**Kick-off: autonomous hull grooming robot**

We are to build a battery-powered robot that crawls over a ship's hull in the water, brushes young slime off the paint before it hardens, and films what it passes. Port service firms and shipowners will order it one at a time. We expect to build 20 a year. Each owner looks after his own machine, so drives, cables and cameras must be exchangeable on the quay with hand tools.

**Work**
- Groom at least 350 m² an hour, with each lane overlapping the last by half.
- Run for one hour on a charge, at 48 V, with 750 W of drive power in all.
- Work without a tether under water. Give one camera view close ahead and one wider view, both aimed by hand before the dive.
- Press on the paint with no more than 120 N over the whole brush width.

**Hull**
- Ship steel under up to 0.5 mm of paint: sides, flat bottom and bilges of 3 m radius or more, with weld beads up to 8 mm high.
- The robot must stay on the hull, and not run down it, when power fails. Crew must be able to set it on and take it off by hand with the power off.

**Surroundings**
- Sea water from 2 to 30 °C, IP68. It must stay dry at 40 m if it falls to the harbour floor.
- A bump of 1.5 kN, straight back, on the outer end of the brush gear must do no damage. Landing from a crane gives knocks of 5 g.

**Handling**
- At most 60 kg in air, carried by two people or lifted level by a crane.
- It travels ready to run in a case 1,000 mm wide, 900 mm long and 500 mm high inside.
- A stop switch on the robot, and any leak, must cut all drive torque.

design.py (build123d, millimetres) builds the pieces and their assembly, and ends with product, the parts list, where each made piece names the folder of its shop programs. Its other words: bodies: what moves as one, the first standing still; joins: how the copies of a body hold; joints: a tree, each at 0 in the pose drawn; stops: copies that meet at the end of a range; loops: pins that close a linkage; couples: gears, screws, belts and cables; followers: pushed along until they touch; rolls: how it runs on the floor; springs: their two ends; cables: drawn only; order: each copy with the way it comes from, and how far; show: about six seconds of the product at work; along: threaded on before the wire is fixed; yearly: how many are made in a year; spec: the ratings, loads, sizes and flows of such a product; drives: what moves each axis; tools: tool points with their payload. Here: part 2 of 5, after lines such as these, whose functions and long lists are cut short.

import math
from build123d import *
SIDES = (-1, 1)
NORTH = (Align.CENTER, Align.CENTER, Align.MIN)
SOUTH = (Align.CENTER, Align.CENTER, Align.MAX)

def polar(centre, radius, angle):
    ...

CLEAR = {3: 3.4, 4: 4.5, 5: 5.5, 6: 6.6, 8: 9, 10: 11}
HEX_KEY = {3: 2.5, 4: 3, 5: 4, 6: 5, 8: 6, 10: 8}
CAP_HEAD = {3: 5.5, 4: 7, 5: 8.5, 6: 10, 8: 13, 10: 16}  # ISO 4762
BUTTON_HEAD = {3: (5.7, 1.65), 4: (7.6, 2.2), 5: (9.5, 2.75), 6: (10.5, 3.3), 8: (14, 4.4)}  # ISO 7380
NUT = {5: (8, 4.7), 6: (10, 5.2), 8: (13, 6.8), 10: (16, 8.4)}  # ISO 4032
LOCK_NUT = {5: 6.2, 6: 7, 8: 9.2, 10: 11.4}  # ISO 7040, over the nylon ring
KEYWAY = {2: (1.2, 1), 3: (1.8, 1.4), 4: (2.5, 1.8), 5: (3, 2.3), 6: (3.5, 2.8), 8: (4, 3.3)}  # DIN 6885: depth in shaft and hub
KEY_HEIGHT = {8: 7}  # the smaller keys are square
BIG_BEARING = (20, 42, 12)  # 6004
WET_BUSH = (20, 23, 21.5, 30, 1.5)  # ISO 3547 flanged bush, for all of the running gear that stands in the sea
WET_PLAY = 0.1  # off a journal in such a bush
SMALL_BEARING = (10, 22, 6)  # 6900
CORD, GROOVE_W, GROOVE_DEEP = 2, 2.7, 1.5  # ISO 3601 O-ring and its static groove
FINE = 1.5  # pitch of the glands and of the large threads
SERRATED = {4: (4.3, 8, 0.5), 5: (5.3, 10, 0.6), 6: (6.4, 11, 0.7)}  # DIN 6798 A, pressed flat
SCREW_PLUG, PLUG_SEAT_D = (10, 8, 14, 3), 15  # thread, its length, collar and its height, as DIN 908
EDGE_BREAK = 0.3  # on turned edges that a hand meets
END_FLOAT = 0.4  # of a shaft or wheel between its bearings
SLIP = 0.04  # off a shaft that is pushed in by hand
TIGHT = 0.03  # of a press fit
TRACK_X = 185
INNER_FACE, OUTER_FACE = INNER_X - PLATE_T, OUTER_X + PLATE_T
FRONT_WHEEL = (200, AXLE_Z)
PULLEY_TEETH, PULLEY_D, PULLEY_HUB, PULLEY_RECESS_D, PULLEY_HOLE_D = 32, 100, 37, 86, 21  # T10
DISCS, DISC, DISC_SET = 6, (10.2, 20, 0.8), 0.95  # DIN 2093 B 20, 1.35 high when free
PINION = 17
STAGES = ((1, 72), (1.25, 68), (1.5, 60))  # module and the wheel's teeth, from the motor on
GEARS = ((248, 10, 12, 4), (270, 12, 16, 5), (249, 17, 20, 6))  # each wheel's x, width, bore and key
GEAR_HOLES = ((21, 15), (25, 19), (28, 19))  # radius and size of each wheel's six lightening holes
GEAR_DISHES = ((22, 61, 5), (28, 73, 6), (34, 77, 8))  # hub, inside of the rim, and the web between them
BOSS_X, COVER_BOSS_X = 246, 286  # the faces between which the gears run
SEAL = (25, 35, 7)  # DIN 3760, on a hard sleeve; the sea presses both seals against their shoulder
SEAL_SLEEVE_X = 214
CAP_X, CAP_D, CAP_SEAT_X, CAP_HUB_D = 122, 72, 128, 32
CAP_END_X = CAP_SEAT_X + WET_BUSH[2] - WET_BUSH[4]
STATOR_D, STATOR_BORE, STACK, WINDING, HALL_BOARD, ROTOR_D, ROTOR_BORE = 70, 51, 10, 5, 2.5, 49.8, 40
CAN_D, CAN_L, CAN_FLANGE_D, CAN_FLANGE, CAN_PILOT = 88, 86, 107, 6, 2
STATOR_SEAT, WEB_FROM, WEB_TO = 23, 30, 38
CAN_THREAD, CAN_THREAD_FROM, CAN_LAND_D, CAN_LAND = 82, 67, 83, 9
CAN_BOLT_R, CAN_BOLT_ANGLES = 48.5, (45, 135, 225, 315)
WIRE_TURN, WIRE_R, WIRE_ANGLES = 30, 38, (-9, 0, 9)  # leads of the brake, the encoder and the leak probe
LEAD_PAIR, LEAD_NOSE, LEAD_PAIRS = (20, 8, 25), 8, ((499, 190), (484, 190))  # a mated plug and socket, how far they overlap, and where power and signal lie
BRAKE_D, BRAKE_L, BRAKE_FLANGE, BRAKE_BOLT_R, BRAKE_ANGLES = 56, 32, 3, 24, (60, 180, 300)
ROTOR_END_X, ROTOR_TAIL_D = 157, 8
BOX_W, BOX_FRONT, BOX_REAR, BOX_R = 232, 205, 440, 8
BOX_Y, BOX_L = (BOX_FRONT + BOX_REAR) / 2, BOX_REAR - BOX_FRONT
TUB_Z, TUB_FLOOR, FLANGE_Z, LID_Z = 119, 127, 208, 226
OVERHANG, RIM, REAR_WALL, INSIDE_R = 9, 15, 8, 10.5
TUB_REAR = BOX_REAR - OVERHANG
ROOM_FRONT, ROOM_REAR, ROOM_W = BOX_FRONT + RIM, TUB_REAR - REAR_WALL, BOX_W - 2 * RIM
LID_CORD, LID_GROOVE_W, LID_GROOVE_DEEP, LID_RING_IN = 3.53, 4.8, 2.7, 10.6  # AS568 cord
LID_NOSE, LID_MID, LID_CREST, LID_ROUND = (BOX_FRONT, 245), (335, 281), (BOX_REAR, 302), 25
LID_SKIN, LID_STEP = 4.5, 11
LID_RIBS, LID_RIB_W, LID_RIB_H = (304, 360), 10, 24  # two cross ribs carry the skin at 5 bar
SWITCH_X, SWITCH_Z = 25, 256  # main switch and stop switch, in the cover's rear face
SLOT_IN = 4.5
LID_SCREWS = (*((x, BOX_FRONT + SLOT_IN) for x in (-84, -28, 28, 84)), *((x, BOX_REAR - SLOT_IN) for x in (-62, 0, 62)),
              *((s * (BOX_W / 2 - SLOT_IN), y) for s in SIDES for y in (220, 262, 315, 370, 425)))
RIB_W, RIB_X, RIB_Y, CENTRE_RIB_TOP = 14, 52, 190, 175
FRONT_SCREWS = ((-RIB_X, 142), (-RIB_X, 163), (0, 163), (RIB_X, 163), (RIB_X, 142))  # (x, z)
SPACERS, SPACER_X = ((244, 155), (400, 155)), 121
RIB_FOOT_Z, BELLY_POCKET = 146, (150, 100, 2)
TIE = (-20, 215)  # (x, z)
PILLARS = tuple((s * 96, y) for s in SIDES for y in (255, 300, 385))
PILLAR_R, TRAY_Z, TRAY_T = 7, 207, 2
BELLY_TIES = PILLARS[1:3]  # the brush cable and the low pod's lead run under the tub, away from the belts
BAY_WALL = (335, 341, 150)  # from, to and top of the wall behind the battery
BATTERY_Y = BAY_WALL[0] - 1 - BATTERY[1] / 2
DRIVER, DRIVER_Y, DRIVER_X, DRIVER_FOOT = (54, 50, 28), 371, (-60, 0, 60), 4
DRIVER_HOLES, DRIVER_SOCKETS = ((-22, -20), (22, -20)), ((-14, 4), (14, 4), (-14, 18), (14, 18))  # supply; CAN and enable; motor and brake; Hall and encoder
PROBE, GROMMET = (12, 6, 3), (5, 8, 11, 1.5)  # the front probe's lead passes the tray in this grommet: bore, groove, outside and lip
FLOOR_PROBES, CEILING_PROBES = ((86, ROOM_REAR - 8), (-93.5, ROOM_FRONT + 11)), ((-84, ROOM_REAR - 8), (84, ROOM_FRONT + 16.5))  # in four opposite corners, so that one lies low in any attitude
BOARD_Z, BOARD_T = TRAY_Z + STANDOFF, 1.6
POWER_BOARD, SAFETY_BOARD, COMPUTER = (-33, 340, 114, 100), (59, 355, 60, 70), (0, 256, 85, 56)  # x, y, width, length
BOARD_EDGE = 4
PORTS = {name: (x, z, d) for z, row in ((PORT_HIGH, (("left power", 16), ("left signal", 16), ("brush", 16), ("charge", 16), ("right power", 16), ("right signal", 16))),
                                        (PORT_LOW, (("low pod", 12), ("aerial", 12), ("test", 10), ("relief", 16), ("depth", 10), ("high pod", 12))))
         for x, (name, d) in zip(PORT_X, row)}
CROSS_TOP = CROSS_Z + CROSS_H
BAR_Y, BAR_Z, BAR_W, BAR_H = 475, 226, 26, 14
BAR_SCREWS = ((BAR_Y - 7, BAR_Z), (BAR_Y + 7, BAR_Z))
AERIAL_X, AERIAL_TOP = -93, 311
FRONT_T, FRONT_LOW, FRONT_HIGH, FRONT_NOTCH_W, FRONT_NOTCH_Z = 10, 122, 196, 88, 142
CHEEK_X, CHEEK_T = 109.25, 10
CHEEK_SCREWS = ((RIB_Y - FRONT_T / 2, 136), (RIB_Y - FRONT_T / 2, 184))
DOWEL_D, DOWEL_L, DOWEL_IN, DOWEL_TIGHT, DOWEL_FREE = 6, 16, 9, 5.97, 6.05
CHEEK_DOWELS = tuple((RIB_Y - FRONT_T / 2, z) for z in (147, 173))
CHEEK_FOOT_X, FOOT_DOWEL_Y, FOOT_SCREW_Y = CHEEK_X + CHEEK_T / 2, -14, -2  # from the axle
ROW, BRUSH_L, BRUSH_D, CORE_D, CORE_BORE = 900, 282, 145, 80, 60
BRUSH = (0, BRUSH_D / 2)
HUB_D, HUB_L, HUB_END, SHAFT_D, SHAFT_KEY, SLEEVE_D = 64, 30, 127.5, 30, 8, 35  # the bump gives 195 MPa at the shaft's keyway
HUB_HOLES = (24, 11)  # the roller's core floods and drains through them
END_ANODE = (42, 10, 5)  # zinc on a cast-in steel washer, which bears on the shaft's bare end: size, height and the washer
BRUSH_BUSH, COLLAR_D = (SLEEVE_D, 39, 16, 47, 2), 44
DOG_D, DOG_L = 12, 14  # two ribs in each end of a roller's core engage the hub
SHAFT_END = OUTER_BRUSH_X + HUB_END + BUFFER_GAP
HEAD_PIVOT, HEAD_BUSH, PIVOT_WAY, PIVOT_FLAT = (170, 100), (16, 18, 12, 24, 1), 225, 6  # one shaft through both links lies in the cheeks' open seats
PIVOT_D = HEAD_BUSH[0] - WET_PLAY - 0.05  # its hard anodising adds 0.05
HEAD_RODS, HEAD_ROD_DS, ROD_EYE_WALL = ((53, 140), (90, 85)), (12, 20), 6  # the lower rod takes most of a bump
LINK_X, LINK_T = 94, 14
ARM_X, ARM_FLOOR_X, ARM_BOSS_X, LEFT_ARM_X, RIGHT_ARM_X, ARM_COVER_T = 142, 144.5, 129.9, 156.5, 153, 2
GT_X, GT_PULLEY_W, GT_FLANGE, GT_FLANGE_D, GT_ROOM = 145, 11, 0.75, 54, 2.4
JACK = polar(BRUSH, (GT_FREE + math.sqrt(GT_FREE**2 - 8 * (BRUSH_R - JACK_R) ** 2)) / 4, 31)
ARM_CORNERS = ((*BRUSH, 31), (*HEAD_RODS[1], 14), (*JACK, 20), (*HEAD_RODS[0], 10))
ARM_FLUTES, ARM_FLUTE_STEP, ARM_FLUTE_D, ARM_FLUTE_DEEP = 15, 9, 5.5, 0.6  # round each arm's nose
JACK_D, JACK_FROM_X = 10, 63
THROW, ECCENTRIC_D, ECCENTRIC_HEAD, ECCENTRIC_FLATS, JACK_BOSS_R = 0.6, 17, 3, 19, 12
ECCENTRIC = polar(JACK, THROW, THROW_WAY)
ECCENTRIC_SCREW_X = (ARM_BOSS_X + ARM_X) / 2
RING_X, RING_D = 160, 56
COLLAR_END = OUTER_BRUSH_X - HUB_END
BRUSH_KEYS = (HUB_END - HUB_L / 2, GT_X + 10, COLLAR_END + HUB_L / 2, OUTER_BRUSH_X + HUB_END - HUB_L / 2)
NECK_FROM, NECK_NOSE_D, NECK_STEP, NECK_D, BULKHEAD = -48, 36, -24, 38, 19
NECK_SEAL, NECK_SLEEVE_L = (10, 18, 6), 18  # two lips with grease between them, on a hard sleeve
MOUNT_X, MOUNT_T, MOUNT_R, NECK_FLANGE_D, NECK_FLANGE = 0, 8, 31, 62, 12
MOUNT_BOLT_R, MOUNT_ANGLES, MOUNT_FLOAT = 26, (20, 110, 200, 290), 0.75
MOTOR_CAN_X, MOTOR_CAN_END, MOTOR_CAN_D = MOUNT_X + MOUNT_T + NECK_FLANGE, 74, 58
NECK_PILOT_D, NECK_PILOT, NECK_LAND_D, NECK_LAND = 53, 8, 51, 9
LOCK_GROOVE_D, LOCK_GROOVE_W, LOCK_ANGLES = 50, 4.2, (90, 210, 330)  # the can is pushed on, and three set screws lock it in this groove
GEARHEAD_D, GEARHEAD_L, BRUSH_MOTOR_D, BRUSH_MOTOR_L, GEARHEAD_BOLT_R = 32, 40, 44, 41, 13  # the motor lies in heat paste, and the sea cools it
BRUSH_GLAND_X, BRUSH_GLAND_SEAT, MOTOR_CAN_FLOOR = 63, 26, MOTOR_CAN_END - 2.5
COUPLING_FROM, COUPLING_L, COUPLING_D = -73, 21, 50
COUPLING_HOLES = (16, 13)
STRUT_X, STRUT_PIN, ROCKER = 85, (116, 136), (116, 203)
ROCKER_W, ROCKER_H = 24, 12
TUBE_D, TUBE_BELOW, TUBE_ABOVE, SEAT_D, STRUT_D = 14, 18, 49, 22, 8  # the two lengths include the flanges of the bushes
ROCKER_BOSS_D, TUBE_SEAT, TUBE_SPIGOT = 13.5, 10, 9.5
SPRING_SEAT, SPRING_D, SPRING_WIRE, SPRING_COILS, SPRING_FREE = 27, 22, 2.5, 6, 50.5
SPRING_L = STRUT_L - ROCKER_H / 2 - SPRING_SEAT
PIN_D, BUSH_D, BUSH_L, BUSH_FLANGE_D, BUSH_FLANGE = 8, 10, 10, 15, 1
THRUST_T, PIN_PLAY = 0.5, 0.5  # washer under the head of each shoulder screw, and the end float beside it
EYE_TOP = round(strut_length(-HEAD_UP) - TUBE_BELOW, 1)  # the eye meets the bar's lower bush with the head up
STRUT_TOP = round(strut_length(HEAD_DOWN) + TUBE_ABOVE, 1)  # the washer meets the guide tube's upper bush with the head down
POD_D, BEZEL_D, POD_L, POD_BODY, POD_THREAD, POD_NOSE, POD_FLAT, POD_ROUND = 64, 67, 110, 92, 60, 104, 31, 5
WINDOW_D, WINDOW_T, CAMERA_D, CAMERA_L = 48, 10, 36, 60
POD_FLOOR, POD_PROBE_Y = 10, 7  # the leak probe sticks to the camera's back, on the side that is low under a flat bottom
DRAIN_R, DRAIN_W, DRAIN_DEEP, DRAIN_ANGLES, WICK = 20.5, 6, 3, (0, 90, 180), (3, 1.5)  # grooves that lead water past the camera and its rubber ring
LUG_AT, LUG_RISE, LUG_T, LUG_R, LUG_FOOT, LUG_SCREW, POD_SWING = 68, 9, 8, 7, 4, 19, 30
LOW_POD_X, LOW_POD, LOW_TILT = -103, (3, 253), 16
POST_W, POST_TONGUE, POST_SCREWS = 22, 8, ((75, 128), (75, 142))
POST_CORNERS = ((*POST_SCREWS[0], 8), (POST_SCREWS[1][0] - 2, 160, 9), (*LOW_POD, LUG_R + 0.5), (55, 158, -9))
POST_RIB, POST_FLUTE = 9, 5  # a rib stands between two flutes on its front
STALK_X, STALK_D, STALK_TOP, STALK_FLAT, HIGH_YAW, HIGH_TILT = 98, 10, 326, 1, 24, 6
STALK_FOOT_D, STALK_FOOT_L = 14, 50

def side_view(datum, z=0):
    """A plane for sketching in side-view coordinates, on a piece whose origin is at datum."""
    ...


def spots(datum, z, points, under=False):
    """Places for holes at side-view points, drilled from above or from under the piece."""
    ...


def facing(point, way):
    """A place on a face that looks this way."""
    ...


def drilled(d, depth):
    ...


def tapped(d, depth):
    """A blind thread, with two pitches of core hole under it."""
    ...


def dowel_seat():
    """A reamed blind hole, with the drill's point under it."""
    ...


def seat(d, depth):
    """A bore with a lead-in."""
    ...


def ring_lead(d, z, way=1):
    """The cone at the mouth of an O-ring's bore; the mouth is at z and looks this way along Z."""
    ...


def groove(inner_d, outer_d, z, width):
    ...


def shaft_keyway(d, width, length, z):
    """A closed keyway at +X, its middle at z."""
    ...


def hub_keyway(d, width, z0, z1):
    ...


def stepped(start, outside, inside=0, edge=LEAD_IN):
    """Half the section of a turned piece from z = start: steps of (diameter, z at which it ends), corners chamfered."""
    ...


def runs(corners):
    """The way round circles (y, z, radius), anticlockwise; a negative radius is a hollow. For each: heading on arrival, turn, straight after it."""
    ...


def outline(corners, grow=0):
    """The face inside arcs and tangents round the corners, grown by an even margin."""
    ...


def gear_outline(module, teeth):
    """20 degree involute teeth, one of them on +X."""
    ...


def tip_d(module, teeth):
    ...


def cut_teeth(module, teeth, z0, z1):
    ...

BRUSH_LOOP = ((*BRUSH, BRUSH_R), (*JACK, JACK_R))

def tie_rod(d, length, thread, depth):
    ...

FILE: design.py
def gear_wheel(stage):
    (module, teeth), (_, width, bore, key), (ring, hole) = STAGES[stage], GEARS[stage], GEAR_HOLES[stage]
    with BuildPart() as wheel:
        with BuildSketch():
            add(gear_outline(module, teeth))
            with PolarLocations(ring, 6, 30):
                Circle(hole / 2, mode=Mode.SUBTRACT)
        extrude(amount=width)
        hub, rim, web = GEAR_DISHES[stage]
        groove(hub, rim, web, width - web)
        with Locations(facing((0, 0, width), (0, 0, 1)), facing((0, 0, 0), (0, 0, -1))):
            seat(bore, width)
        hub_keyway(bore, key, 0, width)
    return wheel.part


def make_first_wheel():
    return gear_wheel(0)


def make_second_wheel():
    return gear_wheel(1)


def make_output_wheel():
    return gear_wheel(2)


JOURNAL, SHOULDER_D = SMALL_BEARING[2], 13
PINIONS = tuple((x - over - BOSS_X, x + width + over - BOSS_X) for (x, width, *_), over in zip(GEARS, (1, 1.5, 1.5)))  # from and to, beside each wheel
GEAR_SPAN = COVER_BOSS_X - BOSS_X
KEYS = tuple((x + width / 2 + shift - BOSS_X, length) for (x, width, *_), shift, length in zip(GEARS, (-0.5, 0.5, 0.5), (10, 12, 14)))  # middle and length
PULLEY_KEY_L, BRAKE_KEY_L = 32, 8
BRAKE_KEY_X = OUTER_FACE - WEB_TO - BRAKE_FLANGE - 5
CIRCLIP_X = (TRACK_X - PULLEY_HUB / 2 - 1.3, TRACK_X + PULLEY_HUB / 2)  # DIN 471 grooves, 19 x 1.3


def make_rotor_shaft():
    rear, front = OUTER_FACE - WEB_FROM - JOURNAL - BOSS_X, OUTER_FACE - CAN_PILOT + JOURNAL - BOSS_X
    with BuildPart() as shaft:
        revolve(stepped(ROTOR_END_X - BOSS_X, ((ROTOR_TAIL_D, rear), (SMALL_BEARING[0], front), (SHOULDER_D, PINIONS[0][0]), (tip_d(STAGES[0][0], PINION), PINIONS[0][1])), edge=0.4), Axis.Z)
        cut_teeth(STAGES[0][0], PINION, *PINIONS[0])
        shaft_keyway(ROTOR_TAIL_D, 2, BRAKE_KEY_L, BRAKE_KEY_X - BOSS_X)
    return shaft.part


def make_second_shaft():
    x, width, bore, key = GEARS[0]
    with BuildPart() as shaft:
        revolve(stepped(-JOURNAL, ((SMALL_BEARING[0], 0), (bore + TIGHT, x + width - BOSS_X), (17, PINIONS[1][0]), (tip_d(STAGES[1][0], PINION), PINIONS[1][1]),
                                   (SHOULDER_D, GEAR_SPAN - END_FLOAT), (SMALL_BEARING[0], GEAR_SPAN + JOURNAL)), edge=0.4), Axis.Z)
        cut_teeth(STAGES[1][0], PINION, *PINIONS[1])
        shaft_keyway(bore, key, KEYS[0][1], KEYS[0][0])
    return shaft.part


def make_third_shaft():
    x, width, bore, key = GEARS[1]
    with BuildPart() as shaft:
        revolve(stepped(-JOURNAL, ((SMALL_BEARING[0], 0), (SHOULDER_D, PINIONS[2][0]), (tip_d(STAGES[2][0], PINION), PINIONS[2][1]), (20, x - BOSS_X),
                                   (bore + TIGHT, x + width + 2 - BOSS_X), (SHOULDER_D, GEAR_SPAN - END_FLOAT), (SMALL_BEARING[0], GEAR_SPAN + JOURNAL)), edge=0.4), Axis.Z)
        cut_teeth(STAGES[2][0], PINION, *PINIONS[2])
        shaft_keyway(bore, key, KEYS[1][1], KEYS[1][0])
    return shaft.part


def make_output_shaft():
    x, width, bore, key = GEARS[2]
    with BuildPart() as shaft:
        revolve(stepped(CAP_SEAT_X - BOSS_X, ((WET_BUSH[0] - WET_PLAY, CAP_END_X + 4 - BOSS_X), (BIG_BEARING[0], 0), (25, x - BOSS_X), (bore + TIGHT, x + width + 1 - BOSS_X), (SHOULDER_D, GEAR_SPAN - END_FLOAT), (SMALL_BEARING[0], GEAR_SPAN + JOURNAL))), Axis.Z)
        for ring_x in CIRCLIP_X:
            groove(19, 21, ring_x - BOSS_X, 1.3)
        shaft_keyway(bore, key, KEYS[2][1], KEYS[2][0])
        shaft_keyway(BIG_BEARING[0], 6, PULLEY_KEY_L, TRACK_X - BOSS_X)
    return shaft.part


def make_seal_sleeve():
    """It goes on after the shaft is in, so that no lip passes a keyway or a groove."""
    with BuildPart() as sleeve:
        revolve(stepped(0, ((SEAL[0], BOSS_X - BIG_BEARING[2] - SEAL_SLEEVE_X),), BIG_BEARING[0] + SLIP, edge=0.8), Axis.Z)
    return sleeve.part


# The can, its cap and the rotor's hub have z = 0 at the can's mouth, and z running into the track.
ROTOR_FROM, ROTOR_TO = STATOR_SEAT - STACK - 2, STATOR_SEAT + 2
CAP_RING = CAN_L - 5


def make_rotor_hub():
    with BuildPart() as hub:
        revolve(stepped(CAN_PILOT, ((13.5, ROTOR_FROM - 2), (ROTOR_BORE + 3, ROTOR_FROM), (ROTOR_BORE - 0.04, ROTOR_TO), (13.5, WEB_FROM)), SMALL_BEARING[0] - TIGHT, edge=0.3), Axis.Z)
    return hub.part


def make_motor_can():
    with BuildPart() as can:
        revolve(stepped(0, ((CAN_FLANGE_D, CAN_FLANGE), (CAN_D, CAN_L)),
                        ((STATOR_D + 0.05, STATOR_SEAT), (STATOR_D - 2, WEB_FROM), (SMALL_BEARING[1], WEB_FROM + JOURNAL + END_FLOAT), (SMALL_BEARING[1] - 4, WEB_TO),
                         (CAN_THREAD - FINE, CAN_THREAD_FROM), (CAN_THREAD, CAN_L - CAN_LAND), (CAN_LAND_D, CAN_L))), Axis.Z)
        ring_lead(CAN_LAND_D, CAN_L)
        with spots((0, 0), 0, [polar((0, 0), CAN_BOLT_R, a) for a in CAN_BOLT_ANGLES], under=True):
            drilled(CLEAR[4], CAN_FLANGE)
        with spots((0, 0), 0, [polar((0, 0), WIRE_R, a) for a in WIRE_ANGLES], under=True):
            drilled(4, WEB_TO)  # the leads of brake, encoder and probe pass the stator here
        with spots((0, 0), WEB_TO, [polar((0, 0), BRAKE_BOLT_R, a) for a in BRAKE_ANGLES]):
            drilled(3, WEB_TO - WEB_FROM)
    return can.part


def make_can_cap():
    start, land = CAN_THREAD_FROM + 1.5, CAN_L - CAN_LAND + 0.5
    with BuildPart() as cap:
        revolve(stepped(start, ((CAN_THREAD, land), (CAN_LAND_D - 0.1, CAN_L), (CAN_D, CAN_L + 3)), ((73, CAN_L - 2), (0, CAN_L + 3))), Axis.Z)
        groove(CAN_THREAD - 2.2, CAN_D, land - 3, 3)
        groove(CAN_LAND_D - 2 * GROOVE_DEEP, CAN_D, CAP_RING - GROOVE_W / 2, GROOVE_W)
        with spots((0, 0), CAN_L + 3, [(s * 25, 0) for s in SIDES]):
            drilled(5, 2)  # for a pin spanner
    return cap.part


# ---- Enclosure; x and y from the middle of its flange, z = 0 at the joint
BOX = (0, BOX_Y)


def room_outline(front, rear):
    with BuildSketch() as room:
        with Locations((0, front)):
            RectangleRounded(ROOM_W, rear - front, INSIDE_R, align=(Align.CENTER, Align.MIN))
    return room.sketch


LID_RING = tuple((x * (BOX_W / 2 - LID_RING_IN - 14), BOX_Y + y * (BOX_L / 2 - LID_RING_IN - 14), 14) for x, y in ((-1, -1), (1, -1), (1, 1), (-1, 1)))


def make_tub():
    with BuildPart() as tub:
        with BuildSketch():
            RectangleRounded(BOX_W, BOX_L, BOX_R)
        extrude(amount=FLANGE_Z - LID_Z)
        with BuildSketch(side_view(BOX, TUB_Z - LID_Z)) as body:
            with Locations(BOX):
                RectangleRounded(BOX_W - 2 * OVERHANG, BOX_L - 2 * OVERHANG, INSIDE_R)
            with Locations(*[(x, RIB_Y) for x in (-RIB_X, 0, RIB_X)]):
                Rectangle(RIB_W, BOX_Y - RIB_Y, align=(Align.CENTER, Align.MIN))
            fillet([v for v in body.vertices() if abs(v.Y - BOX_FRONT - OVERHANG) < 0.01 and abs(v.X) < 2 * RIB_X - RIB_W], INSIDE_R)
        extrude(amount=FLANGE_Z - TUB_Z)
        with BuildSketch(side_view(BOX, RIB_FOOT_Z - LID_Z)) as ribs:
            with Locations(BOX):
                RectangleRounded(BOX_W - 2 * OVERHANG, BOX_L - 2 * OVERHANG, INSIDE_R)
            with Locations(*[(0, y) for y, _ in SPACERS]):
                Rectangle(2 * SPACER_X, RIB_W)
            fillet([v for v in ribs.vertices() if abs(abs(v.X) - BOX_W / 2 + OVERHANG) < 0.01 and any(abs(v.Y - y) < RIB_W / 2 + 0.01 for y, _ in SPACERS)], INSIDE_R)
        extrude(amount=FLANGE_Z - RIB_FOOT_Z)
        with BuildSketch(side_view(BOX, TUB_Z - LID_Z)):
            with Locations((0, BATTERY_Y)):
                RectangleRounded(*BELLY_POCKET[:2], INSIDE_R)
        extrude(amount=BELLY_POCKET[2], mode=Mode.SUBTRACT)
        with Locations((0, RIB_Y - BOX_Y, CENTRE_RIB_TOP - LID_Z)):
            Box(2 * RIB_X - RIB_W - 2, BOX_FRONT - RIB_Y, FLANGE_Z - CENTRE_RIB_TOP, align=(Align.CENTER, Align.MIN, Align.MIN), mode=Mode.SUBTRACT)
        with BuildSketch(side_view(BOX)):
            add(room_outline(ROOM_FRONT, ROOM_REAR))
        extrude(amount=TRAY_Z - LID_Z, mode=Mode.SUBTRACT)
        for spans, z in ((((ROOM_FRONT, ROOM_REAR),), BAY_WALL[2]), (((ROOM_FRONT, BAY_WALL[0]), (BAY_WALL[1], ROOM_REAR)), TUB_FLOOR)):
            with BuildSketch(side_view(BOX, z - LID_Z)) as room:
                for span in spans:
                    add(room_outline(*span))
                with Locations(*[(x + math.copysign(5, x), y) for x, y in PILLARS]):
                    Circle(PILLAR_R + 5, mode=Mode.SUBTRACT)
                fillet([v for v in room.vertices() if any(abs(math.dist((v.X, v.Y), (math.copysign(ROOM_W / 2, x), y)) - PILLAR_R - 5) < 0.01 for x, y in PILLARS)], INSIDE_R)
            extrude(amount=TRAY_Z - z, mode=Mode.SUBTRACT)
        with BuildSketch(side_view(BOX)):
            add(outline(LID_RING, LID_GROOVE_W / 2))
            add(outline(LID_RING, -LID_GROOVE_W / 2), mode=Mode.SUBTRACT)
        extrude(amount=-LID_GROOVE_DEEP, mode=Mode.SUBTRACT)
        with BuildSketch(side_view(BOX)):  # open slots for the cover's screws
            for x, y in LID_SCREWS:
                way = (90 if y > BOX_Y else -90) if abs(x) < ROOM_W / 2 else (0 if x > 0 else 180)
                with Locations(polar((x, y), SLOT_IN, way)):
                    SlotCenterToCenter(2 * SLOT_IN, CLEAR[4], rotation=way)
        extrude(amount=FLANGE_Z - LID_Z, mode=Mode.SUBTRACT)
        with spots(BOX, TRAY_Z - LID_Z, PILLARS):
            tapped(4, 10)
        with spots(BOX, TUB_FLOOR - LID_Z, [(x + u, DRIVER_Y + v) for x in DRIVER_X for u, v in DRIVER_HOLES]):
            tapped(3, 4.8)
        with Locations(*[facing((x, RIB_Y - BOX_Y, z - LID_Z), (0, -1, 0)) for x, z in FRONT_SCREWS]):
            tapped(5, 12)
        with spots(BOX, TUB_Z - LID_Z, BELLY_TIES, under=True):
            tapped(3, 6)
        with Locations(facing((TIE[0], -BOX_L / 2, TIE[1] - LID_Z), (0, -1, 0))):
            tapped(3, 6)
        with Locations(*[facing((s * SPACER_X, y - BOX_Y, z - LID_Z), (s, 0, 0)) for s in SIDES for y, z in SPACERS]):
            tapped(6, 13)
        for x, z, d in PORTS.values():
            with Locations(facing((x, TUB_REAR - BOX_Y, z - LID_Z), (0, 1, 0))):
                drilled(d, REAR_WALL + 1)
    return tub.part


def lid_profile():
    """The grey cover's side view: a long shallow arc that rises from the front lip and rounds over at the rear."""
    with BuildSketch() as profile:
        with BuildLine():
            ThreePointArc(LID_NOSE, LID_MID, LID_CREST)
            Polyline(LID_CREST, (BOX_REAR, LID_Z), (BOX_FRONT, LID_Z), LID_NOSE)
        make_face()
        fillet(profile.vertices().sort_by(Axis.Y)[-1], LID_ROUND)
    return profile.sketch


def crown_z(y):
    arc = Edge.make_three_point_arc(LID_NOSE, LID_MID, LID_CREST)
    return arc.arc_center.Y + math.sqrt(arc.radius**2 - (y - arc.arc_center.X) ** 2)


def lid_rooms():
    """Front, rear and ceiling of each pocket: the room rises in terraces under the slope."""
    back = BOX_REAR - RIM
    bays = zip((ROOM_FRONT, *(y + LID_RIB_W // 2 for y in LID_RIBS)), (*(y - LID_RIB_W // 2 for y in LID_RIBS), back))
    terraces = [(y, rear, crown_z(y) - LID_SKIN) for front, rear in bays for y in range(front, rear - 2 * LID_STEP, LID_STEP)]
    under_ribs = [(y - 30, back, crown_z(y) - LID_RIB_H) for y in LID_RIBS]
    return [(front, rear, math.floor(z + 0.2)) for front, rear, z in terraces + under_ribs]


def ceiling_z(y):
    return max(z for front, rear, z in lid_rooms() if front < y < rear)


def make_grey_cover():
    with BuildPart() as lid:
        with BuildSketch(Plane.YZ.shift_origin((0, -BOX_Y, -LID_Z))):
            add(lid_profile())
        extrude(amount=BOX_W / 2, both=True)
        with BuildSketch():
            RectangleRounded(BOX_W, BOX_L, BOX_R)
        extrude(amount=LID_CREST[1] - LID_Z, mode=Mode.INTERSECT)
        for front, rear, ceiling in lid_rooms():
            with BuildSketch(side_view(BOX)):
                add(room_outline(front, rear))
            extrude(amount=ceiling - LID_Z, mode=Mode.SUBTRACT)
        with spots(BOX, 0, LID_SCREWS, under=True):
            tapped(4, 9)
        with Locations(*[facing((s * SWITCH_X, BOX_L / 2, SWITCH_Z - LID_Z), (0, 1, 0)) for s in SIDES]):
            drilled(16, RIM + 1)  # M16 x 1.5
    return lid.part


def board_holes(board):
    x, y, width, length = board
    return [(x + u * (width / 2 - BOARD_EDGE), y + v * (length / 2 - BOARD_EDGE)) for u in SIDES for v in SIDES]


STANDOFFS = [p for board in (POWER_BOARD, SAFETY_BOARD, COMPUTER) for p in board_holes(board)]


def make_tray():
    with BuildPart() as tray:
        with BuildSketch(side_view(BOX)):
            with Locations((0, ROOM_FRONT + 1)):
                RectangleRounded(ROOM_W - 1, POWER_BOARD[1] + POWER_BOARD[3] / 2 + 2 - ROOM_FRONT, INSIDE_R, align=(Align.CENTER, Align.MIN))
            with Locations(*PILLARS):
                Circle(CLEAR[4] / 2, mode=Mode.SUBTRACT)
            with Locations(*STANDOFFS):
                Circle(4.2 / 2, mode=Mode.SUBTRACT)
            with Locations(FLOOR_PROBES[1]):
                Circle(GROMMET[1] / 2, mode=Mode.SUBTRACT)
        extrude(amount=TRAY_T)
    return tray.part


def make_battery_pad():
    with BuildPart() as pad:
        with BuildSketch():
            RectangleRounded(120, 60, 8)
        extrude(amount=6)
    return pad.part


def bare_board(board):
    with BuildPart() as laminate:
        with BuildSketch(side_view(board)):
            with Locations(board[:2]):
                Rectangle(*board[2:])
            with Locations(*board_holes(board)):
                Circle(3.2 / 2, mode=Mode.SUBTRACT)
        extrude(amount=BOARD_T)
    return laminate.part


def make_power_board():
    return bare_board(POWER_BOARD)


def make_safety_board():
    return bare_board(SAFETY_BOARD)


# ---- Chassis
def make_tub_spacer():
    with BuildPart() as spacer:
        revolve(stepped(0, ((12, INNER_FACE - SPACER_X),), CLEAR[6]), Axis.Z)
    return spacer.part


def make_top_bar():
    with BuildPart() as bar:
        Box(2 * INNER_FACE, BAR_W, BAR_H)
        with BuildSketch(Plane.XY.offset(-BAR_H / 2)):  # hollow underneath
            RectangleRounded(-2 * AERIAL_X - 24, BAR_W - 6, 6.5)
        extrude(amount=BAR_H - 3, mode=Mode.SUBTRACT)
        with Locations((AERIAL_X, 0), (STALK_X, 0)):
            Hole(8.2 / 2)
        with Locations(*[facing((s * INNER_FACE, y - BAR_Y, 0), (s, 0, 0)) for s in SIDES for y, _ in BAR_SCREWS]):
            tapped(5, 13)
    return bar.part


def make_front_plate():
    datum = (0, FRONT_LOW)
    with BuildPart() as plate:
        with BuildSketch(side_view(datum)):
            with Locations(datum):
                Rectangle(2 * CHEEK_X, FRONT_HIGH - FRONT_LOW, align=(Align.CENTER, Align.MIN))
                RectangleRounded(FRONT_NOTCH_W, 2 * (FRONT_NOTCH_Z - FRONT_LOW), 5.5, mode=Mode.SUBTRACT)
            with Locations(*FRONT_SCREWS):
                Circle(CLEAR[5] / 2, mode=Mode.SUBTRACT)
        extrude(amount=FRONT_T)
        with BuildSketch(side_view(datum, FRONT_T)):  # a shallow step along the upper edge
            with Locations((0, FRONT_HIGH)):
                RectangleRounded(2 * CHEEK_X - 44, 2 * 23, 5.5)
        extrude(amount=-3, mode=Mode.SUBTRACT)
        with Locations(*[facing((s * CHEEK_X, z - FRONT_LOW, FRONT_T / 2), (s, 0, 0)) for s in SIDES for _, z in CHEEK_SCREWS]):
            tapped(5, 11)
        with Locations(*[facing((s * CHEEK_X, z - FRONT_LOW, FRONT_T / 2), (s, 0, 0)) for s in SIDES for _, z in CHEEK_DOWELS]):
            dowel_seat()
    return plate.part


def make_cheek():
    sole = tuple((FRONT_WHEEL[0] + y, CROSS_TOP + 3, 3) for y in (FOOT_DOWEL_Y - 4, FOOT_SCREW_Y + 6))
    corners = ((*HEAD_PIVOT, 18), *sole, (RIB_Y + 12, 132, -10), (RIB_Y - 4, 192, 6), (*ROCKER, 10), (150, 170, -14))
    with BuildPart() as cheek:
        with BuildSketch(side_view(HEAD_PIVOT)):
            add(outline(corners))
            with Locations(polar(HEAD_PIVOT, 12, PIVOT_WAY)):
                SlotCenterToCenter(24, PIVOT_D + 0.1, rotation=PIVOT_WAY, mode=Mode.SUBTRACT)
            for d, points in ((BUSH_D, [ROCKER]), (CLEAR[5], CHEEK_SCREWS), (DOWEL_FREE, CHEEK_DOWELS)):
                with Locations(*points):
                    Circle(d / 2, mode=Mode.SUBTRACT)
        extrude(amount=CHEEK_T)
        with Locations(facing((0, 0, CHEEK_T / 2), (*polar((0, 0), 1, PIVOT_WAY), 0))):
            tapped(5, 21)
        under = [facing((FRONT_WHEEL[0] + y - HEAD_PIVOT[0], CROSS_TOP - HEAD_PIVOT[1], CHEEK_T / 2), (0, -1, 0)) for y in (FOOT_DOWEL_Y, FOOT_SCREW_Y)]
        with Locations(under[0]):
            dowel_seat()
        with Locations(under[1]):
            tapped(5, 15)
    return cheek.part


def make_pivot_shaft():
    half = CHEEK_X + CHEEK_T
    with BuildPart() as shaft:
        revolve(stepped(-half, ((PIVOT_D, half),)), Axis.Z)
        with Locations(*[(PIVOT_FLAT, 0, s * CHEEK_FOOT_X) for s in SIDES]):
            Box(PIVOT_D, PIVOT_D, CHEEK_T, align=(Align.MIN, Align.CENTER, Align.CENTER), mode=Mode.SUBTRACT)
        with Locations(*[facing((PIVOT_FLAT, 0, s * CHEEK_FOOT_X), (1, 0, 0)) for s in SIDES]):
            drilled(CLEAR[5], PIVOT_D)
    return shaft.part


# ---- Struts
ROCKER_END = CHEEK_X - BUSH_FLANGE - PIN_PLAY / 2


def make_rocking_bar():
    half = ROCKER_END
    with BuildPart() as bar:
        Box(2 * half, ROCKER_W, ROCKER_H)
        with Locations(*[facing((s * STRUT_X, 0, BUSH_FLANGE - TUBE_BELOW), (0, 0, -1)) for s in SIDES]):
            Cylinder(ROCKER_BOSS_D / 2, TUBE_BELOW - BUSH_FLANGE, align=SOUTH)
            seat(BUSH_D, TUBE_BELOW)
        with Locations(*[(s * STRUT_X, 0, ROCKER_H / 2) for s in SIDES]):
            seat(TUBE_D, TUBE_SEAT)
        with Locations(*[facing((s * half, 0, 0), (s, 0, 0)) for s in SIDES]):
            tapped(6, 12.5)
        with Locations(facing((0, ROCKER_W / 2, 0), (0, 1, 0))):
            tapped(5, 12)
    return bar.part


def make_guide_tube():
    with BuildPart() as tube:
        revolve(stepped(ROCKER_H / 2 - TUBE_SPIGOT, ((TUBE_D + 0.05, ROCKER_H / 2), (SEAT_D + 2, ROCKER_H / 2 + 3), (TUBE_D, TUBE_ABOVE - BUSH_FLANGE)), BUSH_D), Axis.Z)
    return tube.part


EYE_FLATS = 2 * (LINK_X - BUSH_FLANGE - STRUT_X) - PIN_PLAY


def make_strut_eye():
    with BuildPart() as eye:
        revolve(stepped(-9, ((18, SPRING_SEAT - 3), (SEAT_D, SPRING_SEAT), (TUBE_D, EYE_TOP))), Axis.Z)
        with Locations(*[(s * (EYE_FLATS / 2 + 2), 0, 12) for s in SIDES]):
            Box(4, SEAT_D, 30, align=SOUTH, mode=Mode.SUBTRACT)
        with Locations(facing((EYE_FLATS / 2, 0, 0), (1, 0, 0))):
            drilled(6, EYE_FLATS)
        with Locations((0, 0, EYE_TOP)):
            tapped(6, 14)
    return eye.part


def make_strut_rod():
    with BuildPart() as rod:
        revolve(stepped(EYE_TOP - 12, ((6, EYE_TOP), (STRUT_D - 0.08, STRUT_TOP), (6, STRUT_TOP + 9)), edge=0.4), Axis.Z)
        for z in (EYE_TOP - 1.5, STRUT_TOP):
            groove(4.6, 7, z, 1.5)
    return rod.part


def make_strut_spring():
    with BuildPart() as spring:
        Cylinder(SPRING_D / 2, SPRING_L, align=NORTH)
        Hole(SPRING_D / 2 - SPRING_WIRE)
    return spring.part


# ---- Brush head
SET_SCREW_WAYS = (90, -90)  # from each head rod to its set screw

ROD_EYES = tuple((*rod, d / 2 + ROD_EYE_WALL) for rod, d in zip(HEAD_RODS, HEAD_ROD_DS))
ROD_HOLES = tuple((d, [rod]) for rod, d in zip(HEAD_RODS, HEAD_ROD_DS))


def rod_set_screws(thickness):
    for (y, z, r), way in zip(ROD_EYES, SET_SCREW_WAYS):
        with Locations(facing((*polar((y - JACK[0], z - JACK[1]), r + 1, way), thickness / 2), (*polar((0, 0), 1, way), 0))):
            drilled(5, r + 1)


def make_head_link():
    corners = (ROD_EYES[1], (*HEAD_PIVOT, 15), (*STRUT_PIN, 11), (POST_SCREWS[1][0] + 8, *ROD_EYES[0][1:]), ROD_EYES[0], (*BRUSH, -BRUSH_D / 2 - 0.5))
    with BuildPart() as link:
        with BuildSketch(side_view(JACK)):
            add(outline(corners))
            add(outline(((114, 102, 6), (142, 104, 6), (118, 116, 6))), mode=Mode.SUBTRACT)
            for d, points in (*ROD_HOLES, (HEAD_BUSH[1], [HEAD_PIVOT]), (BUSH_D, [STRUT_PIN]), (JACK_D + 6, [JACK]), (5, POST_SCREWS)):
                with Locations(*points):
                    Circle(d / 2, mode=Mode.SUBTRACT)
        extrude(amount=LINK_T)
        rod_set_screws(LINK_T)
    return link.part


def make_head_rod():
    return tie_rod(HEAD_ROD_DS[0] - SLIP, 2 * ARM_X, 6, 22)


def make_lower_rod():
    return tie_rod(HEAD_ROD_DS[1] - SLIP, 2 * ARM_X, 6, 22)


def brush_arm(face_x, jack):
    """z = 0 is the arm's inner face; its bosses reach toward the robot's middle."""
    top, boss = face_x - ARM_X, ARM_BOSS_X - ARM_X
    with BuildPart() as arm:
        with BuildSketch(side_view(BRUSH)):
            add(outline(ARM_CORNERS))
            with Locations(*[polar(BRUSH, ARM_CORNERS[0][2] + ARM_FLUTE_D / 2 - ARM_FLUTE_DEEP, 210 + (k - ARM_FLUTES // 2) * ARM_FLUTE_STEP) for k in range(ARM_FLUTES)]):
                Circle(ARM_FLUTE_D / 2, mode=Mode.SUBTRACT)
        extrude(amount=top)
        with BuildSketch(side_view(BRUSH)):
            for point, r in ((BRUSH, BRUSH_BUSH[1] / 2 + 5), *((p, d / 2 + 3) for p, d in zip(HEAD_RODS, HEAD_ROD_DS)), (ECCENTRIC, JACK_BOSS_R)):
                with Locations(point):
                    Circle(r)
        extrude(amount=boss)
        with BuildSketch(side_view(BRUSH, top)):
            add(outline(BRUSH_LOOP, GT_ROOM))
        extrude(amount=ARM_FLOOR_X - face_x, mode=Mode.SUBTRACT)
        with spots(BRUSH, boss, [BRUSH], under=True):
            seat(BRUSH_BUSH[1], top - boss)
        for d, rod in ROD_HOLES:
            with spots(BRUSH, boss, rod, under=True):
                seat(d, -boss)
                drilled(CLEAR[6], top - boss)
        if jack:
            with spots(BRUSH, boss, [ECCENTRIC], under=True):
                seat(ECCENTRIC_D, top - boss)
            with Locations(facing((ECCENTRIC[0] - BRUSH[0], ECCENTRIC[1] - BRUSH[1] + JACK_BOSS_R, ECCENTRIC_SCREW_X - ARM_X), (0, 1, 0))):
                drilled(4, JACK_BOSS_R)
    return arm.part


def make_right_arm():
    return brush_arm(RIGHT_ARM_X, jack=False)


def make_left_arm():
    with BuildPart() as arm:
        add(brush_arm(LEFT_ARM_X, jack=True))
        mirror(about=Plane.XZ, mode=Mode.REPLACE)
    return arm.part


def make_jack_eccentric():
    """z = 0 is the face that bears on the arm's boss; the bore lies off the axis toward -X."""
    with BuildPart() as eccentric:
        revolve(stepped(-ECCENTRIC_HEAD, ((2 * JACK_BOSS_R - 2, 0), (ECCENTRIC_D - SLIP, ARM_FLOOR_X - ARM_BOSS_X - 0.2))), Axis.Z)
        with Locations(*[(0, s * (ECCENTRIC_FLATS / 2 + 2), 0) for s in SIDES]):
            Box(2 * JACK_BOSS_R, 4, ECCENTRIC_HEAD, align=SOUTH, mode=Mode.SUBTRACT)
        with Locations(facing((-THROW, 0, -ECCENTRIC_HEAD), (0, 0, -1))):
            seat(JACK_D + 2, ARM_FLOOR_X - ARM_BOSS_X + ECCENTRIC_HEAD)
    return eccentric.part


def make_arm_cover():
    with BuildPart() as cover:
        with BuildSketch(side_view(BRUSH)):
            add(outline(ARM_CORNERS))
            for d, points in ((COLLAR_D + 1, [BRUSH]), (CLEAR[6], HEAD_RODS)):
                with Locations(*points):
                    Circle(d / 2, mode=Mode.SUBTRACT)
        extrude(amount=ARM_COVER_T)
    return cover.part


def make_brush_shaft():
    with BuildPart() as shaft:
        add(tie_rod(SHAFT_D, 2 * SHAFT_END, 8, 20))
        for z in (s * x for s in SIDES for x in BRUSH_KEYS):
            shaft_keyway(SHAFT_D, SHAFT_KEY, 20, z)
    return shaft.part


def make_brush_hub():
    with BuildPart() as hub:
        revolve(stepped(-HUB_L, ((HUB_D - 0.1, 0),), SHAFT_D + 0.1, edge=1), Axis.Z)
        with Locations(*[(0, s * HUB_D / 2, -HUB_L) for s in SIDES]):
            Cylinder(DOG_D / 2, DOG_L + 1, align=NORTH, mode=Mode.SUBTRACT)
        with PolarLocations(HUB_HOLES[0], 4, 45):
            Hole(HUB_HOLES[1] / 2)
        hub_keyway(SHAFT_D, SHAFT_KEY, -HUB_L, 0)
    return hub.part


def make_journal_sleeve():
    with BuildPart() as sleeve:
        revolve(stepped(0, ((SLEEVE_D - WET_PLAY - 0.05, GT_X - HUB_END),), SHAFT_D + 0.15, edge=0.3), Axis.Z)
    return sleeve.part


def collar(start):
    """z = 0 is the inner face of the ring that keeps fibres out of the bush."""
    end = COLLAR_END - RING_X
    with BuildPart() as ring:
        revolve(stepped(start - RING_X, ((COLLAR_D, 0), (RING_D, 6), (COLLAR_D, end)), SHAFT_D + 0.1), Axis.Z)
        hub_keyway(SHAFT_D, SHAFT_KEY, start - RING_X, end)
    return ring.part


def make_plain_collar():
    return collar(GT_X + GT_PULLEY_W)


RIBS, RIBS_D, RIBS_FROM = 30, 52, RIGHT_ARM_X + 1


def make_ribbed_collar():
    with BuildPart() as ring:
        add(collar(GT_X))
        with BuildSketch(Plane.XY.offset(RIBS_FROM - RING_X)):
            Circle(RIBS_D / 2)
            Circle(COLLAR_D / 2 - 1, mode=Mode.SUBTRACT)
            with PolarLocations(RIBS_D / 2 + 0.6, RIBS):
                Circle(1.6, mode=Mode.SUBTRACT)
        extrude(amount=RING_X - RIBS_FROM)
    return ring.part


# ---- Brush motor; z is the robot's x
COUPLING_SCREWS = (COUPLING_FROM + 5, COUPLING_FROM + COUPLING_L - 5)
MOTOR_SHAFT_D, FLAT = 8, 0.5
LOCK_X = MOTOR_CAN_X + NECK_PILOT / 2
NECK_RING = MOTOR_CAN_X + NECK_PILOT + NECK_LAND - 3.5
NECK_END = MOTOR_CAN_X + NECK_PILOT + NECK_LAND
GEARHEAD_X = NECK_FROM + BULKHEAD
NECK_SEAL_X = NECK_FROM + 2 * NECK_SEAL[2] + 0.5  # the shoulder against which the sea presses both seals
GEARHEAD_SCREWS = [polar((0, 0), GEARHEAD_BOLT_R, a) for a in (45, 135, 225, 315)]
MOUNT_SCREWS = [polar((0, 0), MOUNT_BOLT_R, a) for a in MOUNT_ANGLES]
JACK_KEY_X = GT_X + GT_PULLEY_W / 2 - 0.5


def make_motor_mount():
    with BuildPart() as mount:
        with BuildSketch(side_view(JACK)):
            add(outline(((*JACK, MOUNT_R), ROD_EYES[0], (*BRUSH, -BRUSH_D / 2 - 0.5), ROD_EYES[1])))
            for d, points in (*ROD_HOLES, (NECK_D + 2 * MOUNT_FLOAT, [JACK])):
                with Locations(*points):
                    Circle(d / 2, mode=Mode.SUBTRACT)
        extrude(amount=MOUNT_T)
        with spots((0, 0), MOUNT_T, MOUNT_SCREWS):
            drilled(4 + 2 * MOUNT_FLOAT, MOUNT_T)
        rod_set_screws(MOUNT_T)
    return mount.part


def make_gear_neck():
    with BuildPart() as neck:
        revolve(stepped(NECK_FROM, ((NECK_NOSE_D, NECK_STEP), (NECK_D, MOUNT_X + MOUNT_T), (NECK_FLANGE_D, MOTOR_CAN_X), (NECK_PILOT_D - 0.1, MOTOR_CAN_X + NECK_PILOT), (NECK_LAND_D - 0.1, NECK_END)),
                        ((NECK_SEAL[1], NECK_SEAL_X), (NECK_SEAL[0] + 2, GEARHEAD_X), (GEARHEAD_D + 0.2, GEARHEAD_X + GEARHEAD_L - 0.5), (BRUSH_MOTOR_D + 0.2, NECK_END))), Axis.Z)
        groove(NECK_LAND_D - 2 * GROOVE_DEEP, NECK_FLANGE_D, NECK_RING - GROOVE_W / 2, GROOVE_W)
        groove(LOCK_GROOVE_D, NECK_FLANGE_D, LOCK_X - LOCK_GROOVE_W / 2, LOCK_GROOVE_W)
        with spots((0, 0), NECK_FROM, GEARHEAD_SCREWS, under=True):
            drilled(3.2, BULKHEAD)
        with spots((0, 0), MOUNT_X + MOUNT_T, MOUNT_SCREWS, under=True):
            tapped(4, 8.5)
    return neck.part


def make_neck_sleeve():
    with BuildPart() as sleeve:
        revolve(stepped(0, ((NECK_SEAL[0], NECK_SLEEVE_L),), MOTOR_SHAFT_D + SLIP, edge=0.3), Axis.Z)
    return sleeve.part


def make_brush_motor_can():
    """The gland stands toward +Y, and the test plug toward +X."""
    back, step = GEARHEAD_X + GEARHEAD_L + BRUSH_MOTOR_L + 0.5, MOTOR_CAN_X + NECK_PILOT + 0.5
    with BuildPart() as can:
        revolve(stepped(MOTOR_CAN_X, ((MOTOR_CAN_D, MOTOR_CAN_END),), ((NECK_PILOT_D, step), (NECK_LAND_D, NECK_END + 1),
                                                                      (BRUSH_MOTOR_D + 0.2, back), (34, MOTOR_CAN_FLOOR), (0, MOTOR_CAN_END))), Axis.Z)
        ring_lead(NECK_LAND_D, step, -1)
        with Locations(*[facing((*polar((0, 0), MOTOR_CAN_D / 2, a), LOCK_X), (*polar((0, 0), 1, a), 0)) for a in LOCK_ANGLES]):
            drilled(4, 4)
        groove(MOTOR_CAN_D - 1, MOTOR_CAN_D + 1, 42, 2)
        for d, way in ((16, 90), (SCREW_PLUG[0], 0)):  # M16 x 1.5 for the gland
            with Locations(Rot(0, 0, way) * Pos(BRUSH_GLAND_SEAT, 0, BRUSH_GLAND_X - 12)):
                Box(5, MOTOR_CAN_D, MOTOR_CAN_D, align=(Align.MIN, Align.CENTER, Align.MIN), mode=Mode.SUBTRACT)
            with Locations(facing((*polar((0, 0), BRUSH_GLAND_SEAT, way), BRUSH_GLAND_X), (*polar((0, 0), 1, way), 0))):
                drilled(d, BRUSH_GLAND_SEAT - 12)
    return can.part


def make_coupling():
    with BuildPart() as coupling:
        revolve(stepped(0, ((COUPLING_D, COUPLING_L),), ((JACK_D, -JACK_FROM_X - COUPLING_FROM), (MOTOR_SHAFT_D, COUPLING_L))), Axis.Z)
        with Locations(*[facing((COUPLING_D / 2, 0, x - COUPLING_FROM), (1, 0, 0)) for x in COUPLING_SCREWS]):
            drilled(5, COUPLING_D / 2)
        with PolarLocations(COUPLING_HOLES[0], 4, 45):
            Hole(COUPLING_HOLES[1] / 2)
    return coupling.part


def make_jack_shaft():
    with BuildPart() as shaft:
        revolve(stepped(0, ((JACK_D - SLIP, GT_X + GT_PULLEY_W - JACK_FROM_X),)), Axis.Z)
        with Locations((JACK_D / 2 - FLAT, 0, -COUPLING_SCREWS[0] - JACK_FROM_X)):
            Box(2, JACK_D, 7, align=(Align.MIN, Align.CENTER, Align.CENTER), mode=Mode.SUBTRACT)
        shaft_keyway(JACK_D, 3, 8, JACK_KEY_X - JACK_FROM_X)
    return shaft.part


# ---- Camera pods; z runs forward from the pod's back
WINDOW_FROM = POD_NOSE - WINDOW_T
CAMERA_SEAT = WINDOW_FROM - CAMERA_L - 0.8 * CORD  # a rubber ring presses the camera against the window
POD_PROBE_Z = WINDOW_FROM - CAMERA_L - PROBE[2]


def make_pod_body():
    with BuildPart() as body:
        revolve(stepped(0, ((POD_D, POD_BODY), (POD_THREAD, POD_NOSE)), ((12, POD_FLOOR), (25, CAMERA_SEAT), (CAMERA_D, WINDOW_FROM), (WINDOW_D, POD_NOSE)), edge=1), Axis.Z)
        with BuildSketch(Plane.XZ):  # the rounded back
            with Locations((POD_D / 2 - POD_ROUND, POD_ROUND)):
                Rectangle(2 * POD_ROUND, 2 * POD_ROUND, align=(Align.MIN, Align.MAX))
                Circle(POD_ROUND, mode=Mode.SUBTRACT)
        revolve(axis=Axis.Z, mode=Mode.SUBTRACT)
        ring_lead(WINDOW_D, POD_NOSE)
        with BuildSketch(Plane.XY.offset(CAMERA_SEAT - DRAIN_DEEP)):
            with Locations(*[Location(polar((0, 0), DRAIN_R / 2, a), a) for a in DRAIN_ANGLES]):
                SlotOverall(DRAIN_R, DRAIN_W)
        extrude(amount=WINDOW_FROM - CAMERA_SEAT + DRAIN_DEEP, mode=Mode.SUBTRACT)
        groove(POD_THREAD - 2.2, POD_THREAD + 1, POD_BODY, 3)
        with Locations((0, -POD_FLAT, LUG_AT - LUG_SCREW - 7)):
            Box(POD_D, 5, POD_L, align=(Align.CENTER, Align.MAX, Align.MIN), mode=Mode.SUBTRACT)
        with Locations(*[facing((0, -POD_FLAT, LUG_AT + s * LUG_SCREW), (0, -1, 0)) for s in SIDES]):
            tapped(4, 9)
    return body.part


def make_pod_bezel():
    start = POD_BODY + 0.2
    with BuildPart() as bezel:
        with BuildSketch(Plane.XZ) as section:
            Polygon((POD_THREAD / 2, start), (BEZEL_D / 2, start), (BEZEL_D / 2, POD_L), (27, POD_L), (27, POD_L - 1.5), (25, POD_L - 1.5), (22, POD_NOSE + 1.5), (22, POD_NOSE), (POD_THREAD / 2, POD_NOSE), align=None)
            fillet(section.vertices().group_by(Axis.Y)[-1].sort_by(Axis.X)[-1], 3)
            chamfer([section.vertices().group_by(Axis.Y)[-1].sort_by(Axis.X)[0], section.vertices().group_by(Axis.Y)[0].sort_by(Axis.X)[-1]], EDGE_BREAK)
        revolve(axis=Axis.Z)
        groove(POD_THREAD - 1, POD_THREAD + 0.6, POD_NOSE - 3, 3)
    return bezel.part


def make_pod_window():
    with BuildPart() as window:
        revolve(stepped(0, ((WINDOW_D - 0.1, WINDOW_T),)), Axis.Z)
        groove(WINDOW_D - 2 * GROOVE_DEEP, WINDOW_D, (WINDOW_T - GROOVE_W) / 2, GROOVE_W)
    return window.part


def make_pod_wick():
    """It lies in the groove at +Y, passes under the rubber ring and the probe, and ends on the pod's floor."""
    width, thickness = WICK
    inner, outer, ledge, end = POD_PROBE_Y - 1, DRAIN_R - 0.5, POD_PROBE_Z - thickness, WINDOW_FROM - 1
    with BuildPart() as wick:
        with BuildSketch(Plane.YZ):
            Polygon((inner, POD_FLOOR), (inner + thickness, POD_FLOOR), (inner + thickness, ledge), (outer, ledge), (outer, end),
                    (outer - thickness, end), (outer - thickness, ledge + thickness), (inner, ledge + thickness), align=None)
        extrude(amount=width / 2, both=True)
    return wick.part


def make_pod_lug():
    """Its flanks meet the shoulder of the post or stalk at each end of the swing."""
    flank = [polar(polar((0, 0), LUG_R, -90 + s * POD_SWING), s * 11, s * POD_SWING) for s in SIDES]
    foot, end = LUG_RISE - LUG_FOOT, LUG_SCREW + 5
    with BuildPart() as lug:
        with BuildSketch(Plane.XY.offset(-LUG_T / 2)) as shape:
            with BuildLine():
                eye = CenterArc((0, 0), LUG_R, -90 - POD_SWING, 2 * POD_SWING)
                Polyline(eye @ 1, flank[1], (flank[1][0], foot), (end, foot), (end, LUG_RISE), (-end, LUG_RISE), (-end, foot), (flank[0][0], foot), flank[0], eye @ 0)
            make_face()
            fillet([v for v in shape.vertices() if abs(v.Y - foot) < 0.01 and abs(v.X) < LUG_SCREW], 2.1)
            Circle(5.2 / 2, mode=Mode.SUBTRACT)
        extrude(amount=LUG_T)
        with Locations(*[facing((s * LUG_SCREW, LUG_RISE, 0), (0, 1, 0)) for s in SIDES]):
            drilled(CLEAR[4], LUG_FOOT)
    return lug.part


POST_X = LINK_X + LINK_T + POST_TONGUE  # its outer face
KNUCKLE_GAP = 0.05
POST_WAY = runs(POST_CORNERS)[3][0]  # down its front
POST_FRONT = polar(polar(LOW_POD, LUG_R + 0.5, POST_WAY - 90), 55, POST_WAY)


def make_pod_post():
    shoulder = Location((0, 0), LOW_TILT)
    with BuildPart() as post:
        with BuildSketch(side_view(LOW_POD)):
            add(outline(POST_CORNERS))
            with Locations(*POST_SCREWS):
                Circle(CLEAR[5] / 2, mode=Mode.SUBTRACT)
            with Locations(LOW_POD):
                Circle(5 / 2, mode=Mode.SUBTRACT)
        extrude(amount=POST_W)
        for z in (0, (POST_W + POST_RIB) / 2):
            with BuildSketch(side_view(LOW_POD, z)):
                with Locations(Location(polar(POST_FRONT, 7 - POST_FLUTE, POST_WAY - 90), POST_WAY)):
                    SlotOverall(84, 14)
            extrude(amount=(POST_W - POST_RIB) / 2, mode=Mode.SUBTRACT)
        with Locations((0, HEAD_RODS[0][1] + ROD_EYES[0][2] + 0.2 - LOW_POD[1], POST_TONGUE)):  # the tongue lies against the link
            Box(200, 100, POST_W, align=(Align.CENTER, Align.MAX, Align.MIN), mode=Mode.SUBTRACT)
        with Locations(shoulder * Pos(0, -LUG_R - KNUCKLE_GAP, POST_X + LOW_POD_X - LUG_T / 2)):
            Box(40, 20, POST_W, align=(Align.CENTER, Align.MIN, Align.MIN), mode=Mode.SUBTRACT)
    return post.part


STALK_FOOT = BAR_Z + BAR_H / 2 - STALK_TOP


def make_pod_stalk():
    with BuildPart() as stalk:
        revolve(stepped(STALK_FOOT - BAR_H - 10, ((8, STALK_FOOT), (STALK_FOOT_D, STALK_FOOT + STALK_FOOT_L), (STALK_D, 6))), Axis.Z)
        groove(6.3, 9, STALK_FOOT - 2, 2)
        with Locations((STALK_FLAT, 0, -LUG_R - KNUCKLE_GAP)):
            Box(STALK_D, STALK_D, 20, align=(Align.MIN, Align.CENTER, Align.MIN), mode=Mode.SUBTRACT)
        with Locations(facing((STALK_FLAT, 0, 0), (1, 0, 0))):
            drilled(5, STALK_D)
    return stalk.part


# ---- Bought parts
def hex_socket(d, top, key):
    with BuildSketch(Plane.XY.offset(top)) as socket:
        RegularPolygon(key / 2, 6, major_radius=False)
    extrude(socket.sketch, amount=-0.4 * d, mode=Mode.SUBTRACT)


def hexagon(flats, z, height):
    with BuildSketch(Plane.XY.offset(z)) as shape:
        RegularPolygon(flats / 2, 6, major_radius=False)
    extrude(shape.sketch, amount=height)


def make_cap_screw(d, length):
    with BuildPart() as screw:
        Cylinder(d / 2, length, align=SOUTH)
        Cylinder(CAP_HEAD[d] / 2, d, align=NORTH)
        chamfer(screw.edges().sort_by(Axis.Z)[-1], d / 10)
        hex_socket(d, d, HEX_KEY[d])
    return screw.part


def make_button_screw(d, length):
    head, height = BUTTON_HEAD[d]
    with BuildPart() as screw:
        with BuildSketch(Plane.XZ):
            with BuildLine():
                Polyline((0.42 * d, height), (0, height), (0, -length), (d / 2, -length), (d / 2, 0), (head / 2, 0), (head / 2, 0.15 * height))
                RadiusArc((head / 2, 0.15 * height), (0.42 * d, height), -0.6 * head)
            make_face()
        revolve(axis=Axis.Z)
        hex_socket(d, height, 0.6 * d)
    return screw.part


def make_set_screw(d, length):
    with BuildPart() as screw:
        Cylinder(d / 2, length, align=SOUTH)
        chamfer(screw.edges().sort_by(Axis.Z)[0], 0.12 * d)
        hex_socket(d, 0, d / 2)
    return screw.part


def make_screw_plug():
    d, length, collar, height = SCREW_PLUG
    with BuildPart() as plug:
        revolve(stepped(-length, ((d, 0), (collar, height))), Axis.Z)
        hex_socket(d, height, 5)
    return plug.part


def make_serrated_washer(d):
    bore, outside, thickness = SERRATED[d]
    with BuildPart() as washer:
        with BuildSketch():
            Circle(outside / 2)
            Circle(bore / 2, mode=Mode.SUBTRACT)
            with PolarLocations(outside / 2, 12):
                Rectangle((outside - bore) / 2, 0.4, mode=Mode.SUBTRACT)
        extrude(amount=thickness)
    return washer.part


def make_disc_springs():
    bore, outside, thickness = DISC
    with BuildPart() as stack:
        for k in range(DISCS):
            with BuildSketch(Plane.XZ):
                low, high = (bore / 2, outside / 2)[::(-1) ** (k + 1)]
                with Locations((0, k * DISC_SET)):
                    Polygon((low, 0), (low + (high - low) / 8, 0), (high, DISC_SET - thickness), (high, DISC_SET), (high + (low - high) / 8, DISC_SET), (low, thickness), align=None)
            revolve(axis=Axis.Z)
    return stack.part


def make_end_anode():
    outside, height, washer = END_ANODE
    with BuildPart() as anode:
        revolve(stepped(0, ((outside, height),), ((8.4, washer), (16, height)), edge=1), Axis.Z)
    return anode.part


def make_lead_plug():
    """It lies along Z with its pair's middle at the origin; a rib keys its nose."""
    width, thickness, length = LEAD_PAIR
    with BuildPart() as plug:
        Box(width, thickness, length / 2, align=SOUTH)
        Box(width - 3, thickness - 3.5, LEAD_NOSE, align=NORTH)
        with Locations((4, 0, 0)):
            Box(2, thickness - 2, LEAD_NOSE, align=NORTH)
    return plug.part


def make_lead_socket():
    width, thickness, length = LEAD_PAIR
    with BuildPart() as socket:
        Box(width, thickness, length / 2, align=NORTH)
        Box(width - 2.9, thickness - 3.4, LEAD_NOSE + 0.5, align=NORTH, mode=Mode.SUBTRACT)
        with Locations((4, 0, 0)):
            Box(2.1, thickness - 1.9, LEAD_NOSE + 0.5, align=NORTH, mode=Mode.SUBTRACT)
    return socket.part


def make_shoulder_screw(length):
    with BuildPart() as screw:
        revolve(stepped(-11, ((6, 0), (PIN_D - SLIP, length), (13, length + 5.5)), edge=0.3), Axis.Z)
        hex_socket(PIN_D, length + 5.5, 4)
    return screw.part


def make_thin_nut(d):
    with BuildPart() as nut:
        hexagon(NUT[d][0], 0, d / 2)
        Hole(d / 2)
    return nut.part


def make_nut(d):
    with BuildPart() as nut:
        hexagon(NUT[d][0], 0, NUT[d][1])
        Hole(d / 2)
    return nut.part


def make_lock_nut(d):
    with BuildPart() as nut:
        Cylinder(0.47 * NUT[d][0], LOCK_NUT[d], align=NORTH)
        chamfer(nut.edges().sort_by(Axis.Z)[-1], d / 10)
        hexagon(NUT[d][0], 0, NUT[d][1])
        Hole(d / 2)
    return nut.part


def make_ring(bore, outside, width):
    """A washer, a standoff or an anode."""
    with BuildPart() as ring:
        Cylinder(outside / 2, width, align=NORTH)
        Hole(bore / 2)
    return ring.part


def race_d(bearing):
    return round(bearing[0] + 0.32 * (bearing[1] - bearing[0]), 1)


def bearing_ring(bore, outside, width):
    with BuildPart() as ring:
        revolve(stepped(0, ((outside, width),), bore, edge=0.3), Axis.Z)
    return ring.part


def make_inner_ring(bearing):
    return bearing_ring(bearing[0], race_d(bearing), bearing[2])


def make_outer_ring(bearing):
    return bearing_ring(race_d(bearing) + 0.6, *bearing[1:])


def make_dowel(d, length):
    with BuildPart() as pin:
        revolve(stepped(0, ((d, length),), edge=0.3), Axis.Z)
    return pin.part


def make_key(shaft_d, width, length):
    """DIN 6885 A, as it lies at +X of its shaft."""
    with BuildPart() as key:
        with BuildSketch(Plane.YZ.offset(shaft_d / 2 - KEYWAY[width][0])):
            SlotOverall(length, width, rotation=90)
        extrude(amount=KEY_HEIGHT.get(width, width))
    return key.part
